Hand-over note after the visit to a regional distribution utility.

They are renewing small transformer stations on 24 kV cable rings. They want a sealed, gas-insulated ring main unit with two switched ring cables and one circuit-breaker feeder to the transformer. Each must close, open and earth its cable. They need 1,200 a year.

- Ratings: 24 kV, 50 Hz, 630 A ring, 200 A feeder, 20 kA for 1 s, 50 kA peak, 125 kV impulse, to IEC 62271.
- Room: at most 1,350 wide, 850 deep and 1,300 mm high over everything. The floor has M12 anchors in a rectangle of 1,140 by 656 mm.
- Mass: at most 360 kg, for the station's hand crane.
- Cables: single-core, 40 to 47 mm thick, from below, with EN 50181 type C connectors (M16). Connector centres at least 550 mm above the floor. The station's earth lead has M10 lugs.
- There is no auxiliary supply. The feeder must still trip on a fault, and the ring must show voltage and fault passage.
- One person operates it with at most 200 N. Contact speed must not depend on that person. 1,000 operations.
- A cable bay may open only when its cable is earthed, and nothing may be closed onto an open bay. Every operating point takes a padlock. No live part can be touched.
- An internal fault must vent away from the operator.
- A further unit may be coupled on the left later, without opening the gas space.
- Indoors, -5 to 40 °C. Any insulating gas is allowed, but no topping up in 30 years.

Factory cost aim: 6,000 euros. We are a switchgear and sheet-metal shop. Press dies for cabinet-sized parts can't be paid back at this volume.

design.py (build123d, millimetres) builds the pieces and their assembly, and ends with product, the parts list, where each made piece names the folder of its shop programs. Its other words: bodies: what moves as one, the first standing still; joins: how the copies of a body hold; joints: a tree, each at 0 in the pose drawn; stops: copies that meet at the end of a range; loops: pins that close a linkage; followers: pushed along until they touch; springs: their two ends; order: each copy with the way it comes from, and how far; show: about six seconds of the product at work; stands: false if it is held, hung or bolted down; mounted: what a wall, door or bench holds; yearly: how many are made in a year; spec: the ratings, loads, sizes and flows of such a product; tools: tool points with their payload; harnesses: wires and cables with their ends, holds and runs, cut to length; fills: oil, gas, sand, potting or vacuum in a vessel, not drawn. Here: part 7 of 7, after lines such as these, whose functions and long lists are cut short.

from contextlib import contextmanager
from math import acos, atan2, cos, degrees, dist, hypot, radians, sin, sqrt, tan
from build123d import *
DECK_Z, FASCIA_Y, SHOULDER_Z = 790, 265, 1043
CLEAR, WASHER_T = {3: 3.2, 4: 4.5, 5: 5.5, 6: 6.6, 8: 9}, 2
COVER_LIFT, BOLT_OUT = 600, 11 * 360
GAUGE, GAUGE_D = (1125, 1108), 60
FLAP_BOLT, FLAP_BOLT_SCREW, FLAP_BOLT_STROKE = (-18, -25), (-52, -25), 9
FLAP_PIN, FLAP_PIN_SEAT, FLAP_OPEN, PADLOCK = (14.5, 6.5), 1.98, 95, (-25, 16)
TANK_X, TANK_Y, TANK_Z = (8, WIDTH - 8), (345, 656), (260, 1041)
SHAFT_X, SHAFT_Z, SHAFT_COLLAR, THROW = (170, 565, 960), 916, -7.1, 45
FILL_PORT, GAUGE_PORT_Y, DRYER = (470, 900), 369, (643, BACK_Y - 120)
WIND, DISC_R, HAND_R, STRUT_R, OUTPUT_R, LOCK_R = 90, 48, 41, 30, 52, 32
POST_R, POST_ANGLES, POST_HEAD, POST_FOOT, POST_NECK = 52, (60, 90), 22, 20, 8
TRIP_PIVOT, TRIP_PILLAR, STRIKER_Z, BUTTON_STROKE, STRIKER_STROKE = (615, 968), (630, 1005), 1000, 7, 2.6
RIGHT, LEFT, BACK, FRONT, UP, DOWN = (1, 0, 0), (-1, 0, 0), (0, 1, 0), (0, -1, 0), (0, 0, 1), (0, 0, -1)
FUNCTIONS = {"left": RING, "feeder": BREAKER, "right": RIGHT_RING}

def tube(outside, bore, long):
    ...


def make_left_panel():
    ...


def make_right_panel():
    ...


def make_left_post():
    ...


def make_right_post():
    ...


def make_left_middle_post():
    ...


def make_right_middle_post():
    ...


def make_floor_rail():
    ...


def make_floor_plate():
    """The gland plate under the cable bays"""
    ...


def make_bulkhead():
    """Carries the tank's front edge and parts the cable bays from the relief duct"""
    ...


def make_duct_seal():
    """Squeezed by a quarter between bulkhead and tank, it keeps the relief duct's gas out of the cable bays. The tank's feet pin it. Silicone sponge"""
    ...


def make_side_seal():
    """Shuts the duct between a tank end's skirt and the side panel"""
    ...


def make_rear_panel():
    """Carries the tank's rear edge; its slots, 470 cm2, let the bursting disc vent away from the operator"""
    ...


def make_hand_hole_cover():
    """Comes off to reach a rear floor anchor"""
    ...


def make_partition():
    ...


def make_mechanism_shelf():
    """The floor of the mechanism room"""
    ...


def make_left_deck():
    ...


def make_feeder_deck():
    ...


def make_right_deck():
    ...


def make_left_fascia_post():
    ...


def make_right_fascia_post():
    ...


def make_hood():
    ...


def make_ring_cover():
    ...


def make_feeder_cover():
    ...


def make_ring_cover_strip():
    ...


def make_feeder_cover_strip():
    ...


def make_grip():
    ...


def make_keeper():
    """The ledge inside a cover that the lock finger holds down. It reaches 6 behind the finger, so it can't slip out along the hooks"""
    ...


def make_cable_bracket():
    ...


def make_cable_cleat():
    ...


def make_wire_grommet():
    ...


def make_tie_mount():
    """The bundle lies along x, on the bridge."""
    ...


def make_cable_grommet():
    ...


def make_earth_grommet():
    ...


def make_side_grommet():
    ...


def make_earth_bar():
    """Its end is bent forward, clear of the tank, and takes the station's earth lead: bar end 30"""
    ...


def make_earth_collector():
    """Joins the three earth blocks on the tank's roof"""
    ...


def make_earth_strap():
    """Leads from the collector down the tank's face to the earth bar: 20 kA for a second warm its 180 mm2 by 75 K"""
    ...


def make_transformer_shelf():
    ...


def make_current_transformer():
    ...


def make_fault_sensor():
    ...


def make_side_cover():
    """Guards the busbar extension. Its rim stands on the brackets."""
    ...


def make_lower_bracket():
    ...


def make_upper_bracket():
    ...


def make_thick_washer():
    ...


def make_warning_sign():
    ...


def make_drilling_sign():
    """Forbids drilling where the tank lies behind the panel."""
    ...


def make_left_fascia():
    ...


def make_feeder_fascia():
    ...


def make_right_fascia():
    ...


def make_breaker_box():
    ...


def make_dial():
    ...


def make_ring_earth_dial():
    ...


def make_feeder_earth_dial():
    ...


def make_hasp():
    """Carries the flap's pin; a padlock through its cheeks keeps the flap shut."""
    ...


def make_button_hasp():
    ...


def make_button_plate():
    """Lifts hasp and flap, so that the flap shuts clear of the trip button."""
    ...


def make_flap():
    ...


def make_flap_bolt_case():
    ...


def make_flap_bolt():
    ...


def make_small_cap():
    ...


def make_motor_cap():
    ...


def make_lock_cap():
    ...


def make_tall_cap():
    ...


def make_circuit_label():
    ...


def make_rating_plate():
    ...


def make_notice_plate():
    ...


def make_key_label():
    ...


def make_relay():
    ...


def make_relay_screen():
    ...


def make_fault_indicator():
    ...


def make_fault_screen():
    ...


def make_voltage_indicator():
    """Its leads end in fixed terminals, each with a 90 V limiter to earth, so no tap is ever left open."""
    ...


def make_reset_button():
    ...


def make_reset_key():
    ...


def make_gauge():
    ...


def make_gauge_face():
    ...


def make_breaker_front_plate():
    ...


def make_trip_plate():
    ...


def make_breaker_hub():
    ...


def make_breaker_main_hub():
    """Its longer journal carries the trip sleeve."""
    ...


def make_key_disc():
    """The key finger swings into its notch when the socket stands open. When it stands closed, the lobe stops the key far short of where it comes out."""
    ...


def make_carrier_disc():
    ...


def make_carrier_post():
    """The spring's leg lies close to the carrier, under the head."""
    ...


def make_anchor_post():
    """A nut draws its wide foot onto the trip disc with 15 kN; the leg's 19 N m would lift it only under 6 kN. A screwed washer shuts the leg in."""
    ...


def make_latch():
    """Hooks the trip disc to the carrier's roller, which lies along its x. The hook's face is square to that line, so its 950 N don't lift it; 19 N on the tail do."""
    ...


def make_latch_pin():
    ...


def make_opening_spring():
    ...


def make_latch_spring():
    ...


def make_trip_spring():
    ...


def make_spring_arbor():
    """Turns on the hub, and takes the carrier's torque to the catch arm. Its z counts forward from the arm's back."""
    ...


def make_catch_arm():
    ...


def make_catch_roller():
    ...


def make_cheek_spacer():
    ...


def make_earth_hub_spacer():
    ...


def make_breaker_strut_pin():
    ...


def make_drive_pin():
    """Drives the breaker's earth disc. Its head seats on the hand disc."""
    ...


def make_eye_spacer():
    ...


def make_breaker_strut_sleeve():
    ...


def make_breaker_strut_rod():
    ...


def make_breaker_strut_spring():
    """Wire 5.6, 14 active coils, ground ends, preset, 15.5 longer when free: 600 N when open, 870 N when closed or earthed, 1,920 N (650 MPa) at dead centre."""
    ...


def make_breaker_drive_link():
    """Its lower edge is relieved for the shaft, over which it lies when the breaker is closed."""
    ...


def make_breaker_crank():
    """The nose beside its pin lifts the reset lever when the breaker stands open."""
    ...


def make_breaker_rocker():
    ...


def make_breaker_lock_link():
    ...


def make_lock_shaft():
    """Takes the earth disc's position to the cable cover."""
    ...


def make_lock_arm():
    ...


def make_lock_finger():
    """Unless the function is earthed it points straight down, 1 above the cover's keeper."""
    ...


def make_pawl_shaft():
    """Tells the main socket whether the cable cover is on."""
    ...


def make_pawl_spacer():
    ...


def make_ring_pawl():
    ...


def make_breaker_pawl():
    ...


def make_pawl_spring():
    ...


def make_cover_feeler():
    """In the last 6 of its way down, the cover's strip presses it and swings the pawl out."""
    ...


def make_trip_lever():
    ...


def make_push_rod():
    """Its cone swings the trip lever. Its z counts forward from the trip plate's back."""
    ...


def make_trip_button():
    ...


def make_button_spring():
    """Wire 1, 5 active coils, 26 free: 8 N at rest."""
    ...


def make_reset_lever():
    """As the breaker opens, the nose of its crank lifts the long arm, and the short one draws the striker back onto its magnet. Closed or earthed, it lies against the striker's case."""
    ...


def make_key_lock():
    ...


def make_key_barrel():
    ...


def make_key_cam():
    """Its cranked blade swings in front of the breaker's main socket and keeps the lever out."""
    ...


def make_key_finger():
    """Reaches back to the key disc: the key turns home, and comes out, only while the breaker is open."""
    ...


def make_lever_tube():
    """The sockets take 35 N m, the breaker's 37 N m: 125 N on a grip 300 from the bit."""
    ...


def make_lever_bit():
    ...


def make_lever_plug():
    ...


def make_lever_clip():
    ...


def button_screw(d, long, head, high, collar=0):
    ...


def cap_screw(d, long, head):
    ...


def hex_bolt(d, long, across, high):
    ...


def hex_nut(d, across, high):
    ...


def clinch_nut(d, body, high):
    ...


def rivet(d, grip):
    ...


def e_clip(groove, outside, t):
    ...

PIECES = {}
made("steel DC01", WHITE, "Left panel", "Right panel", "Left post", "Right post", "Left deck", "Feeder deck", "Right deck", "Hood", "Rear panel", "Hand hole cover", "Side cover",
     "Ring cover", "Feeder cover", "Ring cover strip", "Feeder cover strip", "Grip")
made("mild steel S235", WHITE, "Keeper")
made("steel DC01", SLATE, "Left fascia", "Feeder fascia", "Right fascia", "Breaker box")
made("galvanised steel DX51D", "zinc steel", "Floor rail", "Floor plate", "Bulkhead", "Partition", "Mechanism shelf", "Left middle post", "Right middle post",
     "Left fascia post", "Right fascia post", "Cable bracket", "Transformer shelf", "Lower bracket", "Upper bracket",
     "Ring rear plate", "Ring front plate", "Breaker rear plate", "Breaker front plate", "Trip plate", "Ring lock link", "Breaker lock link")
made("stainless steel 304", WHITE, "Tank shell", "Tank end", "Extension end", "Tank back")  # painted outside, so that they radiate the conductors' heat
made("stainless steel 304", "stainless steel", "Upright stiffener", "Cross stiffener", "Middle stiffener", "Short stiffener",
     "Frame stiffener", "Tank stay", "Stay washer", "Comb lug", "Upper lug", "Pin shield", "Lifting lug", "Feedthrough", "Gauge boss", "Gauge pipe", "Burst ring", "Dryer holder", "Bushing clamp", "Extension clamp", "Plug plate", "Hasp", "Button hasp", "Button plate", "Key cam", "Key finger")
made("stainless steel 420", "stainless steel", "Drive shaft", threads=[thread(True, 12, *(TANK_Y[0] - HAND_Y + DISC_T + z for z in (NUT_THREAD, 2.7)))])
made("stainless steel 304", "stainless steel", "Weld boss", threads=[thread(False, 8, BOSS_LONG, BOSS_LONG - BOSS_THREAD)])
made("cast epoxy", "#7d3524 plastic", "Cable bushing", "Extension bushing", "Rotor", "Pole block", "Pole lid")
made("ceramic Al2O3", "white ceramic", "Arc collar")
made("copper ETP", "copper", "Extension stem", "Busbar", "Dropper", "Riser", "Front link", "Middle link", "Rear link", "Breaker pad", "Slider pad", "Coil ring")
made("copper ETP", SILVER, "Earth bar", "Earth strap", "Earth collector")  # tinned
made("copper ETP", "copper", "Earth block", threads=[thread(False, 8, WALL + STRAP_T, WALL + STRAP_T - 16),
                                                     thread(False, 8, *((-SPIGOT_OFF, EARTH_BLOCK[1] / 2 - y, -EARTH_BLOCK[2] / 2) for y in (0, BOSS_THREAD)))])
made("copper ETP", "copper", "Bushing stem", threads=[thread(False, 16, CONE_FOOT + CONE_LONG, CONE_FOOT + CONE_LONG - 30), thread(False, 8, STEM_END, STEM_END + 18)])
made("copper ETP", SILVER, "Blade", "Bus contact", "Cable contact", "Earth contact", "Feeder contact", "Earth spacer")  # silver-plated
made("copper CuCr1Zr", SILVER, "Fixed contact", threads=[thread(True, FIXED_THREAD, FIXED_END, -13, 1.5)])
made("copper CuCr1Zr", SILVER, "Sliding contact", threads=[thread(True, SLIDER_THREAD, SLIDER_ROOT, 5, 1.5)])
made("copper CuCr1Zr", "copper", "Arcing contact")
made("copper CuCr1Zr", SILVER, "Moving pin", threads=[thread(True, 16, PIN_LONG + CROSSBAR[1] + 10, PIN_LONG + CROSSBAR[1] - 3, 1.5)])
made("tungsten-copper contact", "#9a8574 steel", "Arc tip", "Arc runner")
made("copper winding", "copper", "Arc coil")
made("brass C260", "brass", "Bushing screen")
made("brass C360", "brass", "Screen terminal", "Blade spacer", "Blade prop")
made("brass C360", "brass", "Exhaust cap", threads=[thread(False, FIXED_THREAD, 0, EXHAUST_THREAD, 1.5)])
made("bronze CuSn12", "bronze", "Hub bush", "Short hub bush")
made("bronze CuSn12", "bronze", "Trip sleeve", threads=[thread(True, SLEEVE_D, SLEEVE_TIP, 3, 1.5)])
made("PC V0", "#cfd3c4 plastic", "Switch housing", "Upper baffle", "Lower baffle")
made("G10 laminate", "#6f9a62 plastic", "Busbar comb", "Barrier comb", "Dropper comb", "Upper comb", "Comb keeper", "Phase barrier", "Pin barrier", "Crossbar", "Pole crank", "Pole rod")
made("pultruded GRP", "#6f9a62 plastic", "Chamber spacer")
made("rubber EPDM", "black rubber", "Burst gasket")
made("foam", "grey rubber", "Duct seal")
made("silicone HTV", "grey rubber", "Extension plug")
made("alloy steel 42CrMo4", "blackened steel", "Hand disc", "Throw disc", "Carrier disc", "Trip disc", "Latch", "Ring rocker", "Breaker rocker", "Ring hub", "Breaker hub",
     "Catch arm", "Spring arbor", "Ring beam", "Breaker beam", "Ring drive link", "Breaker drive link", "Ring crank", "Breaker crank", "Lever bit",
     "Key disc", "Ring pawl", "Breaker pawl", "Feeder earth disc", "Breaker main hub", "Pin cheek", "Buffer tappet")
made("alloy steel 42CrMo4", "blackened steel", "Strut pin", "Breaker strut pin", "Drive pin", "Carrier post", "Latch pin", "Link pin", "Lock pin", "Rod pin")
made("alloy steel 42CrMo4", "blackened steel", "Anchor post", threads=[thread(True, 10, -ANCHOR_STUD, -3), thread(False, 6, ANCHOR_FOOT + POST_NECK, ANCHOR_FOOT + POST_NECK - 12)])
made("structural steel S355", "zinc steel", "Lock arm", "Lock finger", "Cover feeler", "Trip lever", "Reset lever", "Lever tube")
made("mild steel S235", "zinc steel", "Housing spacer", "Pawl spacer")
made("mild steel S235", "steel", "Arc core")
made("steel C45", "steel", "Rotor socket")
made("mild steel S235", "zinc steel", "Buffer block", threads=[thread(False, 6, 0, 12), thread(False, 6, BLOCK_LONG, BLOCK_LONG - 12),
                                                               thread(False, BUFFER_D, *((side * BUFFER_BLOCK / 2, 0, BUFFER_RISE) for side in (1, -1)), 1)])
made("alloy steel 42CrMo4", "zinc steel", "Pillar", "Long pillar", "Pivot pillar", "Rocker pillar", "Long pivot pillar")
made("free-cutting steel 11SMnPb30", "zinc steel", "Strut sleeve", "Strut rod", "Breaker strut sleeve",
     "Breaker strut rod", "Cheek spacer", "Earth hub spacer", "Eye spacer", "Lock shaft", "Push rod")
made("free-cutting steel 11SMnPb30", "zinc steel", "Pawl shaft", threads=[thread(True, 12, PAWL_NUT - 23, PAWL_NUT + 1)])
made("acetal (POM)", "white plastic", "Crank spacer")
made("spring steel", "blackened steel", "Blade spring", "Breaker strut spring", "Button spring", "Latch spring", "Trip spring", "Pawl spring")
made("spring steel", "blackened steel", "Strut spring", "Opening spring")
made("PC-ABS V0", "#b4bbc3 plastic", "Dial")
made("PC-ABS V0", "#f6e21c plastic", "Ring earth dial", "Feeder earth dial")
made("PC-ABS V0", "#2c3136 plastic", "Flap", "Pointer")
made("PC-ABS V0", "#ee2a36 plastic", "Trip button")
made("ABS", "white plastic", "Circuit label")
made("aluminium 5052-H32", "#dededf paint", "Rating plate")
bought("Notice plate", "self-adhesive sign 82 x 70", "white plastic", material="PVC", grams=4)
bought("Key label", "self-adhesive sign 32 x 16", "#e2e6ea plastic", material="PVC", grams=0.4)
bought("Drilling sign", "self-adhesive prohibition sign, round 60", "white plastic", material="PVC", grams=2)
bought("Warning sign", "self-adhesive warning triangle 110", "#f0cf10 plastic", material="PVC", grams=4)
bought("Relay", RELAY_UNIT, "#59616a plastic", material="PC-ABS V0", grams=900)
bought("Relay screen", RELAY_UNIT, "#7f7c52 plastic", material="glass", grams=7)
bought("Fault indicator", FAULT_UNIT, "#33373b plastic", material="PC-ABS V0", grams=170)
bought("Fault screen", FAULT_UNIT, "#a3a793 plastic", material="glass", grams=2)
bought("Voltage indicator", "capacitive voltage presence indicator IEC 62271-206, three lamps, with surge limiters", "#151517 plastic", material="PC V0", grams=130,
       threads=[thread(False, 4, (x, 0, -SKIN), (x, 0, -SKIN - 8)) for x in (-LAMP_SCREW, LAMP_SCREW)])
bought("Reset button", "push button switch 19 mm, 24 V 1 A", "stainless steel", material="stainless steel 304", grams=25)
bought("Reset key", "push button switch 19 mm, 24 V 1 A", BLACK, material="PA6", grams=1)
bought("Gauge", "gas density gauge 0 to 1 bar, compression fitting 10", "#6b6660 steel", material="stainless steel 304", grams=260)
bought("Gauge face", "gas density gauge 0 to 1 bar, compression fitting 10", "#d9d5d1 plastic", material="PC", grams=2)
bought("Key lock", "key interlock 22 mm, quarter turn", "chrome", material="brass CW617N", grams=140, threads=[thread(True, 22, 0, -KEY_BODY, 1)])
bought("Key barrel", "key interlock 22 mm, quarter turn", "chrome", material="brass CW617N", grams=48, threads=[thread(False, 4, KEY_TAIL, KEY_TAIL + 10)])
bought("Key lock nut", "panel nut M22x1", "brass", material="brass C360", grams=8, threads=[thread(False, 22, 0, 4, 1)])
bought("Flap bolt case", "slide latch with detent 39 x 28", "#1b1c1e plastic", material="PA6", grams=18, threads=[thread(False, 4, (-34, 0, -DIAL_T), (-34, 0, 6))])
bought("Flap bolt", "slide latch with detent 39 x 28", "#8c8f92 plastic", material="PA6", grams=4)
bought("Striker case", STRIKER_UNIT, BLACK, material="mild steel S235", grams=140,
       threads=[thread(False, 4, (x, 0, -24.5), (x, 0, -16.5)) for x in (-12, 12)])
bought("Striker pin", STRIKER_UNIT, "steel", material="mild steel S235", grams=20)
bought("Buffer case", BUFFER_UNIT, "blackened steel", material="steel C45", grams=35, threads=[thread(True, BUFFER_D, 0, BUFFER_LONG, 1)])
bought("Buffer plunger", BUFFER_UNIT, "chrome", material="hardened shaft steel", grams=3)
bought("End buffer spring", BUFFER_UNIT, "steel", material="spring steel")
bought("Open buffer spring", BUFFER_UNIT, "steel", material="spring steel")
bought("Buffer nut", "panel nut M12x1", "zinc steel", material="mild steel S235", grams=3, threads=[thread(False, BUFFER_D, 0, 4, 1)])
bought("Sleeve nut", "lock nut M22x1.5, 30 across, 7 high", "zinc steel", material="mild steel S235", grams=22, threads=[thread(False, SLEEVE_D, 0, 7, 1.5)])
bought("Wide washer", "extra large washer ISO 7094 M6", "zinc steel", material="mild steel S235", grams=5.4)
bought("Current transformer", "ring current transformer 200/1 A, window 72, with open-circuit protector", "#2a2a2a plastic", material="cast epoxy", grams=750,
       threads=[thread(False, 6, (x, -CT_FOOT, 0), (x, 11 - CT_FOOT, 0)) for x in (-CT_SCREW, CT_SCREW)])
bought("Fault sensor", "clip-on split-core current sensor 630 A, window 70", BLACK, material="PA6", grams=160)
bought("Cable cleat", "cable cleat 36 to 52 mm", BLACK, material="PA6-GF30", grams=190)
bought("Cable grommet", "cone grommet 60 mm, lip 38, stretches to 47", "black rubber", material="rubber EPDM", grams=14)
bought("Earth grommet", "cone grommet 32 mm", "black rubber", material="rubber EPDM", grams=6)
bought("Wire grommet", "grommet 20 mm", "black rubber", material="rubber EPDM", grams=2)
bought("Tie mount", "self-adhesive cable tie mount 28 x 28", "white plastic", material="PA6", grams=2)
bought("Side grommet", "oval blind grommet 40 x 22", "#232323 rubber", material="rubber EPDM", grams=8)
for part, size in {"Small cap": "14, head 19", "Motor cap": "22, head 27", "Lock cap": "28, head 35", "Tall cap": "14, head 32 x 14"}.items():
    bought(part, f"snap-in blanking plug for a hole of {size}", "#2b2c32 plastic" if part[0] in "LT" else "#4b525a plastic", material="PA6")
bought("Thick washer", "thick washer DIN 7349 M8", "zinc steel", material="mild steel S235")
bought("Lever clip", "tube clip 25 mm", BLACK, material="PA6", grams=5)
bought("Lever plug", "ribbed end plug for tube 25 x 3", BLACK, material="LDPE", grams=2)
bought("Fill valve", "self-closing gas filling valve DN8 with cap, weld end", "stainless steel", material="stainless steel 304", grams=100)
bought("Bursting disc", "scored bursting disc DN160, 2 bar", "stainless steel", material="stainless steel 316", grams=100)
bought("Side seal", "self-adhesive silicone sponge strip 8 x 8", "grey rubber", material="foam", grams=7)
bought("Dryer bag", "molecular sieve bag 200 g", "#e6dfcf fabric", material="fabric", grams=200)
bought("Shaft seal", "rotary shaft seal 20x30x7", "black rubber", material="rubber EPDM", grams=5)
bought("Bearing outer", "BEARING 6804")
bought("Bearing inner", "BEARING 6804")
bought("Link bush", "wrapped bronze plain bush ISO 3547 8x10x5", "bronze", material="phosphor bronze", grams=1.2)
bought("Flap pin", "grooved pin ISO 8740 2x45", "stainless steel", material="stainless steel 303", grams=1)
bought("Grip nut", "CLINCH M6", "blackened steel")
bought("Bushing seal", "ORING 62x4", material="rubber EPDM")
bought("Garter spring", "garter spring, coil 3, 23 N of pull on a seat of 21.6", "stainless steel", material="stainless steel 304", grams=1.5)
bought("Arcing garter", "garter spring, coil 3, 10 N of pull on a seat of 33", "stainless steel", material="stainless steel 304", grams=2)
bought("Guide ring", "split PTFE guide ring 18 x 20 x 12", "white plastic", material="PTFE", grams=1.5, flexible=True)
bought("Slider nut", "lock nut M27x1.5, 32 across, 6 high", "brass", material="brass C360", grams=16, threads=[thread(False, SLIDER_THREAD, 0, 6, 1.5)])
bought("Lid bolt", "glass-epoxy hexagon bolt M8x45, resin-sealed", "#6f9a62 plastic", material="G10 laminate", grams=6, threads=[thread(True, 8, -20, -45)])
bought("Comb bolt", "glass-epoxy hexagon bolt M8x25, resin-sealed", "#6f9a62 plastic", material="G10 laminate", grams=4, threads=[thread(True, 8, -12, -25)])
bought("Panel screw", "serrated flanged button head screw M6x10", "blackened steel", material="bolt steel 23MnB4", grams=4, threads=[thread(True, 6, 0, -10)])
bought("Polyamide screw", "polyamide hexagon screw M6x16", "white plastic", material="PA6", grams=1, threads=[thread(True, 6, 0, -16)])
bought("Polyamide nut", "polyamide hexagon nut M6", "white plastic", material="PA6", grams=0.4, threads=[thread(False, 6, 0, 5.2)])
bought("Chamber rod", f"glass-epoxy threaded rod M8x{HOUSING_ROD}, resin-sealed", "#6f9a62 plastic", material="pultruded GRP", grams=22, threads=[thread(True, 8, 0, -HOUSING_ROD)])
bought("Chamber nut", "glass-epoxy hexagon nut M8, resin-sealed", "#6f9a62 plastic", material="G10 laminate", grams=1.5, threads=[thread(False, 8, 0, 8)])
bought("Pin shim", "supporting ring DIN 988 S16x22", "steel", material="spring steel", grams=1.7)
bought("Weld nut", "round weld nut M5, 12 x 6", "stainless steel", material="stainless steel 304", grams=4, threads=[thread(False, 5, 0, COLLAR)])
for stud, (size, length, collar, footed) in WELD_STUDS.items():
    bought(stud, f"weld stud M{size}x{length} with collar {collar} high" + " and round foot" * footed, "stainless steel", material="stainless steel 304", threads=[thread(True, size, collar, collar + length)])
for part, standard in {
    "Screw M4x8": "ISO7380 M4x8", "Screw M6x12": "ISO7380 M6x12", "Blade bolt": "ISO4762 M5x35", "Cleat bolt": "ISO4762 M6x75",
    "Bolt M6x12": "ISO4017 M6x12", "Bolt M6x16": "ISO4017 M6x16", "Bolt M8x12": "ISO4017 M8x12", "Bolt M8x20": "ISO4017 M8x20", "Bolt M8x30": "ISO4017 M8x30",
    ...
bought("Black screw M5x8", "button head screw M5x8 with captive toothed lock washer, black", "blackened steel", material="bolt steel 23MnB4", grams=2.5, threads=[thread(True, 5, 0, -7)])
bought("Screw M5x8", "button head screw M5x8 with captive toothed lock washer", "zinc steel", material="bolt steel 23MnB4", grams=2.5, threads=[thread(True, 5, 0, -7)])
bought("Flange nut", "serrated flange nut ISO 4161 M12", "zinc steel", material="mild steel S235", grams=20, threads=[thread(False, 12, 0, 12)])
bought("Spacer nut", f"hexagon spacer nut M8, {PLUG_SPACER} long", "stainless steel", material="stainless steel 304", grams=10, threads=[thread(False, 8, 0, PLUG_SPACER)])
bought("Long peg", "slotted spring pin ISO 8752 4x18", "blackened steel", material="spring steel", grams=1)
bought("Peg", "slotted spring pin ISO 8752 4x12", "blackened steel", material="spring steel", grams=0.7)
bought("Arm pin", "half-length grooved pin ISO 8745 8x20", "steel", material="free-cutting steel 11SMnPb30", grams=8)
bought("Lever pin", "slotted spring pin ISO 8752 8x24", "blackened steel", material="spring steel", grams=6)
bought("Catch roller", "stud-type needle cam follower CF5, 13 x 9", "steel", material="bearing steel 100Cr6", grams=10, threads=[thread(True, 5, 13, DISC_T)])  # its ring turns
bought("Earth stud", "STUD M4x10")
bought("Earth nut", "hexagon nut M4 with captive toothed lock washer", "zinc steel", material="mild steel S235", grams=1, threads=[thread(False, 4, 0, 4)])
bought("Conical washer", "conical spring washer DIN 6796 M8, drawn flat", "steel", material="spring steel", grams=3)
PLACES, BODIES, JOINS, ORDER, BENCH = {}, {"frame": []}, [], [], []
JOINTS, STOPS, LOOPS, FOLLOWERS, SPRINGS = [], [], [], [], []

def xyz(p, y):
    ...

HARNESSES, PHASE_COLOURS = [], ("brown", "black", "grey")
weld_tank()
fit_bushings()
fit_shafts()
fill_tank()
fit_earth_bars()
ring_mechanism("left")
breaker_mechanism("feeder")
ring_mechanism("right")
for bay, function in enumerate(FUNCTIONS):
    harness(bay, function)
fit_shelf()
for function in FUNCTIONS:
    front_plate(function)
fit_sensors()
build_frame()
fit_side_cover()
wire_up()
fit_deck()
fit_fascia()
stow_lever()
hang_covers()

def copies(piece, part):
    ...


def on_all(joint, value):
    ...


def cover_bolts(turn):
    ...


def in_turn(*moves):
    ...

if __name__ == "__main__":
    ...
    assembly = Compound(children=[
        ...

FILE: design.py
        *copies("Breaker drive link", make_breaker_drive_link()),  # Breaker drive link
        *copies("Breaker crank", make_breaker_crank()),  # Breaker crank
        *copies("Breaker lock link", make_breaker_lock_link()),  # Breaker lock link
        *copies("Trip lever", make_trip_lever()),  # Trip lever
        *copies("Peg", tube(4.04, 2.4, 12)),  # Peg
        *copies("Trip spring", make_trip_spring()),  # Trip spring
        *copies("Reset lever", make_reset_lever()),  # Reset lever
        *copies("Anchor post", make_anchor_post()),  # Anchor post
        *copies("Post nut", hex_nut(10, 16, 5)),  # Post nut
        *copies("Wide washer", tube(POST_HEAD, CLEAR[6], WASHER_T)),  # Wide washer
        *copies("Latch", make_latch()),  # Latch
        *copies("Latch pin", make_latch_pin()),  # Latch pin
        *copies("Latch spring", make_latch_spring()),  # Latch spring
        *copies("Spring arbor", make_spring_arbor()),  # Spring arbor
        *copies("Opening spring", make_opening_spring()),  # Opening spring
        *copies("Carrier disc", make_carrier_disc()),  # Carrier disc
        *copies("Carrier post", make_carrier_post()),  # Carrier post
        *copies("Catch arm", make_catch_arm()),  # Catch arm
        *copies("Catch roller", make_catch_roller()),  # Catch roller
        *copies("Clip 10", e_clip(10, 20, 1.2)),  # Clip 10
        *copies("Push rod", make_push_rod()),  # Push rod
        *copies("Breaker rocker", make_breaker_rocker()),  # Breaker rocker
        *copies("Breaker hub", make_breaker_hub()),  # Breaker hub
        *copies("Breaker main hub", make_breaker_main_hub()),  # Breaker main hub
        *copies("Key disc", make_key_disc()),  # Key disc
        *copies("Cheek spacer", make_cheek_spacer()),  # Cheek spacer
        *copies("Breaker strut pin", make_breaker_strut_pin()),  # Breaker strut pin
        *copies("Eye spacer", make_eye_spacer()),  # Eye spacer
        *copies("Breaker strut sleeve", make_breaker_strut_sleeve()),  # Breaker strut sleeve
        *copies("Breaker strut spring", make_breaker_strut_spring()),  # Breaker strut spring
        *copies("Breaker strut rod", make_breaker_strut_rod()),  # Breaker strut rod
        *copies("Earth hub spacer", make_earth_hub_spacer()),  # Earth hub spacer
        *copies("Drive pin", make_drive_pin()),  # Drive pin
        *copies("Trip plate", make_trip_plate()),  # Trip plate
        *copies("Button spring", make_button_spring()),  # Button spring
        *copies("Trip button", make_trip_button()),  # Trip button
        *copies("Breaker front plate", make_breaker_front_plate()),  # Breaker front plate
        *copies("Key lock", make_key_lock()),  # Key lock
        *copies("Key barrel", make_key_barrel()),  # Key barrel
        *copies("Key lock nut", hex_nut(22, 27, 4)),  # Key lock nut
        *copies("Key cam", make_key_cam()),  # Key cam
        *copies("Key finger", make_key_finger()),  # Key finger
        *copies("Tie mount", make_tie_mount()),  # Tie mount
        *copies("Mechanism shelf", make_mechanism_shelf()),  # Mechanism shelf
        *copies("Clinch nut M6", clinch_nut(6, 11, 4)),  # Clinch nut M6
        *copies("Wire grommet", make_wire_grommet()),  # Wire grommet
        *copies("Lock shaft", make_lock_shaft()),  # Lock shaft
        *copies("Lock arm", make_lock_arm()),  # Lock arm
        *copies("Arm pin", tube(8.05, 0, 20)),  # Arm pin
        *copies("Ring pawl", make_ring_pawl()),  # Ring pawl
        *copies("Breaker pawl", make_breaker_pawl()),  # Breaker pawl
        *copies("Long peg", tube(4.04, 2.4, 18)),  # Long peg
        *copies("Pawl spacer", make_pawl_spacer()),  # Pawl spacer
        *copies("Pawl spring", make_pawl_spring()),  # Pawl spring
        *copies("Pawl shaft", make_pawl_shaft()),  # Pawl shaft
        *copies("Cover feeler", make_cover_feeler()),  # Cover feeler
        *copies("Fault sensor", make_fault_sensor()),  # Fault sensor
        *copies("Transformer shelf", make_transformer_shelf()),  # Transformer shelf
        *copies("Current transformer", make_current_transformer()),  # Current transformer
        *copies("Bolt M6x12", hex_bolt(6, 12, 10, 4)),  # Bolt M6x12
        *copies("Bulkhead", make_bulkhead()),  # Bulkhead
        *copies("Duct seal", make_duct_seal()),  # Duct seal
        *copies("Side seal", make_side_seal()),  # Side seal
        *copies("Cable bracket", make_cable_bracket()),  # Cable bracket
        *copies("Cable cleat", make_cable_cleat()),  # Cable cleat
        *copies("Cleat bolt", cap_screw(6, 75, 10)),  # Cleat bolt
        *copies("Rivet 4x4", rivet(4, 4)),  # Rivet 4x4
        *copies("Rear panel", make_rear_panel()),  # Rear panel
        *copies("Hand hole cover", make_hand_hole_cover()),  # Hand hole cover
        *copies("Earth bar", make_earth_bar()),  # Earth bar
        *copies("Earth strap", make_earth_strap()),  # Earth strap
        *copies("Earth collector", make_earth_collector()),  # Earth collector
        *copies("Floor plate", make_floor_plate()),  # Floor plate
        *copies("Cable grommet", make_cable_grommet()),  # Cable grommet
        *copies("Earth grommet", make_earth_grommet()),  # Earth grommet
        *copies("Partition", make_partition()),  # Partition
        *copies("Partition rivet", rivet(4, 3.5)),  # Partition rivet
        *copies("Left middle post", make_left_middle_post()),  # Left middle post
        *copies("Right middle post", make_right_middle_post()),  # Right middle post
        *copies("Left panel", make_left_panel()),  # Left panel
        *copies("Left post", make_left_post()),  # Left post
        *copies("Left fascia post", make_left_fascia_post()),  # Left fascia post
        *copies("Panel screw", button_screw(6, 10, 10.5, 4, collar=13.6)),  # Panel screw
        *copies("Side grommet", make_side_grommet()),  # Side grommet
        *copies("Screw M5x8", button_screw(5, 7, 9.5, 3.75, collar=10)),  # Screw M5x8
        *copies("Black screw M5x8", button_screw(5, 7, 9.5, 3.75, collar=10)),  # Black screw M5x8
        *copies("Right panel", make_right_panel()),  # Right panel
        *copies("Right post", make_right_post()),  # Right post
        *copies("Right fascia post", make_right_fascia_post()),  # Right fascia post
        *copies("Floor rail", make_floor_rail()),  # Floor rail
        *copies("Rivet 4x5", rivet(4, 5)),  # Rivet 4x5
        *copies("Nut M6", hex_nut(6, 10, 5.2)),  # Nut M6
        *copies("Lower bracket", make_lower_bracket()),  # Lower bracket
        *copies("Upper bracket", make_upper_bracket()),  # Upper bracket
        *copies("Drilling sign", make_drilling_sign()),  # Drilling sign
        *copies("Bolt M8x12", hex_bolt(8, 12, 13, 5.3)),  # Bolt M8x12
        *copies("Thick washer", make_thick_washer()),  # Thick washer
        *copies("Side cover", make_side_cover()),  # Side cover
        *copies("Warning sign", make_warning_sign()),  # Warning sign
        *copies("Left deck", make_left_deck()),  # Left deck
        *copies("Clinch nut M4", clinch_nut(4, 7.9, 2)),  # Clinch nut M4
        *copies("Feeder deck", make_feeder_deck()),  # Feeder deck
        *copies("Right deck", make_right_deck()),  # Right deck
        *copies("Lock finger", make_lock_finger()),  # Lock finger
        *copies("Gauge", make_gauge()),  # Gauge
        *copies("Gauge face", make_gauge_face()),  # Gauge face
        *copies("Left fascia", make_left_fascia()),  # Left fascia
        *copies("Voltage indicator", make_voltage_indicator()),  # Voltage indicator
        *copies("Circuit label", make_circuit_label()),  # Circuit label
        *copies("Rivet 3x3", rivet(3, 3)),  # Rivet 3x3
        *copies("Dial", make_dial()),  # Dial
        *copies("Hasp", make_hasp()),  # Hasp
        *copies("Rivet 3x5", rivet(3, 5)),  # Rivet 3x5
        *copies("Flap", make_flap()),  # Flap
        *copies("Flap pin", tube(2, 0, 45)),  # Flap pin
        *copies("Ring earth dial", make_ring_earth_dial()),  # Ring earth dial
        *copies("Fault indicator", make_fault_indicator()),  # Fault indicator
        *copies("Fault screen", make_fault_screen()),  # Fault screen
        *copies("Small cap", make_small_cap()),  # Small cap
        *copies("Rating plate", make_rating_plate()),  # Rating plate
        *copies("Flap bolt case", make_flap_bolt_case()),  # Flap bolt case
        *copies("Flap bolt", make_flap_bolt()),  # Flap bolt
        *copies("Motor cap", make_motor_cap()),  # Motor cap
        *copies("Feeder fascia", make_feeder_fascia()),  # Feeder fascia
        *copies("Button plate", make_button_plate()),  # Button plate
        *copies("Button hasp", make_button_hasp()),  # Button hasp
        *copies("Relay", make_relay()),  # Relay
        *copies("Relay screen", make_relay_screen()),  # Relay screen
        *copies("Reset button", make_reset_button()),  # Reset button
        *copies("Reset key", make_reset_key()),  # Reset key
        *copies("Right fascia", make_right_fascia()),  # Right fascia
        *copies("Notice plate", make_notice_plate()),  # Notice plate
        *copies("Breaker box", make_breaker_box()),  # Breaker box
        *copies("Feeder earth dial", make_feeder_earth_dial()),  # Feeder earth dial
        *copies("Lock cap", make_lock_cap()),  # Lock cap
        *copies("Tall cap", make_tall_cap()),  # Tall cap
        *copies("Key label", make_key_label()),  # Key label
        *copies("Hood", make_hood()),  # Hood
        *copies("Lever clip", make_lever_clip()),  # Lever clip
        *copies("Lever tube", make_lever_tube()),  # Lever tube
        *copies("Lever bit", make_lever_bit()),  # Lever bit
        *copies("Lever pin", tube(8.05, 5, 24)),  # Lever pin
        *copies("Lever plug", make_lever_plug()),  # Lever plug
        *copies("Ring cover", make_ring_cover()),  # Ring cover
        *copies("Keeper", make_keeper()),  # Keeper
        *copies("Grip", make_grip()),  # Grip
        *copies("Grip nut", clinch_nut(6, 11, 4)),  # Grip nut
        *copies("Ring cover strip", make_ring_cover_strip()),  # Ring cover strip
        *copies("Feeder cover", make_feeder_cover()),  # Feeder cover
        *copies("Feeder cover strip", make_feeder_cover_strip()),  # Feeder cover strip
    ])

product = {
    "name": "Gas-insulated ring main unit",
    "yearly": 1200,
    "pieces": PIECES,
    "bodies": BODIES,
    "joins": JOINS,
    "joints": JOINTS,
    "stops": STOPS,
    "loops": LOOPS,
    "followers": FOLLOWERS,
    "springs": SPRINGS,
    "harnesses": HARNESSES,
    "order": ORDER,
    "show": in_turn(
        (cover_bolts(BOLT_OUT) | {"key": 90}, 0.4),
        (on_all("cover", COVER_LIFT), 1),
        (on_all("cover", 0), 0.8),
        (cover_bolts(0) | {"key": 0}, 0.3),
        (on_all("earth flap", FLAP_OPEN) | {"flap bolt": FLAP_BOLT_STROKE}, 0.4),
        (on_all("earth wind", WIND), 0.5),
        (on_all("earth throw", THROW), 0.3),
        (on_all("main flap", FLAP_OPEN) | {"trip flap": FLAP_OPEN}, 0.4),
        (on_all("main wind", WIND), 0.5),
        (on_all("main throw", THROW), 0.3),
        ({"trip button": BUTTON_STROKE, "striker": STRIKER_STROKE}, 0.2),
        ({"trip": THROW / 2, "striker": 0}, 0.15),
        ({"trip": THROW}, 0.15),
        ({"trip button": 0}, 0.2),
        (on_all("main wind", 0), 0.4),
        (on_all("main throw", 0) | {"trip": 0}, 0.3),
    ),
    "fills": [{"in": "Tank shell-1", "of": "SF6 gas", "litres": 250}],
    "stands": False,
    "mounted": ["Floor rail-1", "Floor rail-2"],
    "spec": {
        "volts": 24000, "amps": 630, "hz": 50, "ka": 20, "bil_kv": 125, "watts_lost": 390, "cooling": "GNAN", "ip": "IP3X",
        "swap": {"pull": UP, "grip": "Lifting lug-1", "release": "floor anchors and cable connectors", "live": False, "tools": True},
        "grams": 293000,
        "flows": [{"of": "SF6 gas", "bar": 0.5, "in": xyz(FILL_PORT, TANK_Y[0] - 12), "out": xyz(GAUGE, FASCIA_Y + 36), "bore": 5}],  # from the filling valve to the gauge
        "loads": [{"in": "Tank shell-1", "bar": 0.5}],  # filled to 0.2 bar over the air, and hot
        "work": [{"drive": f"{name} {role} throw", "by": "spring", "out": f"{name} shaft", "travel": THROW} for name in FUNCTIONS for role in ("earth", "main")],
        "mates": [["Cable bushing-1", "cone C"], ["Cable bushing-5", "cone C"], ["Cable bushing-9", "cone C"], ["Earth bar-1", "bar end 30"]],
    },
}
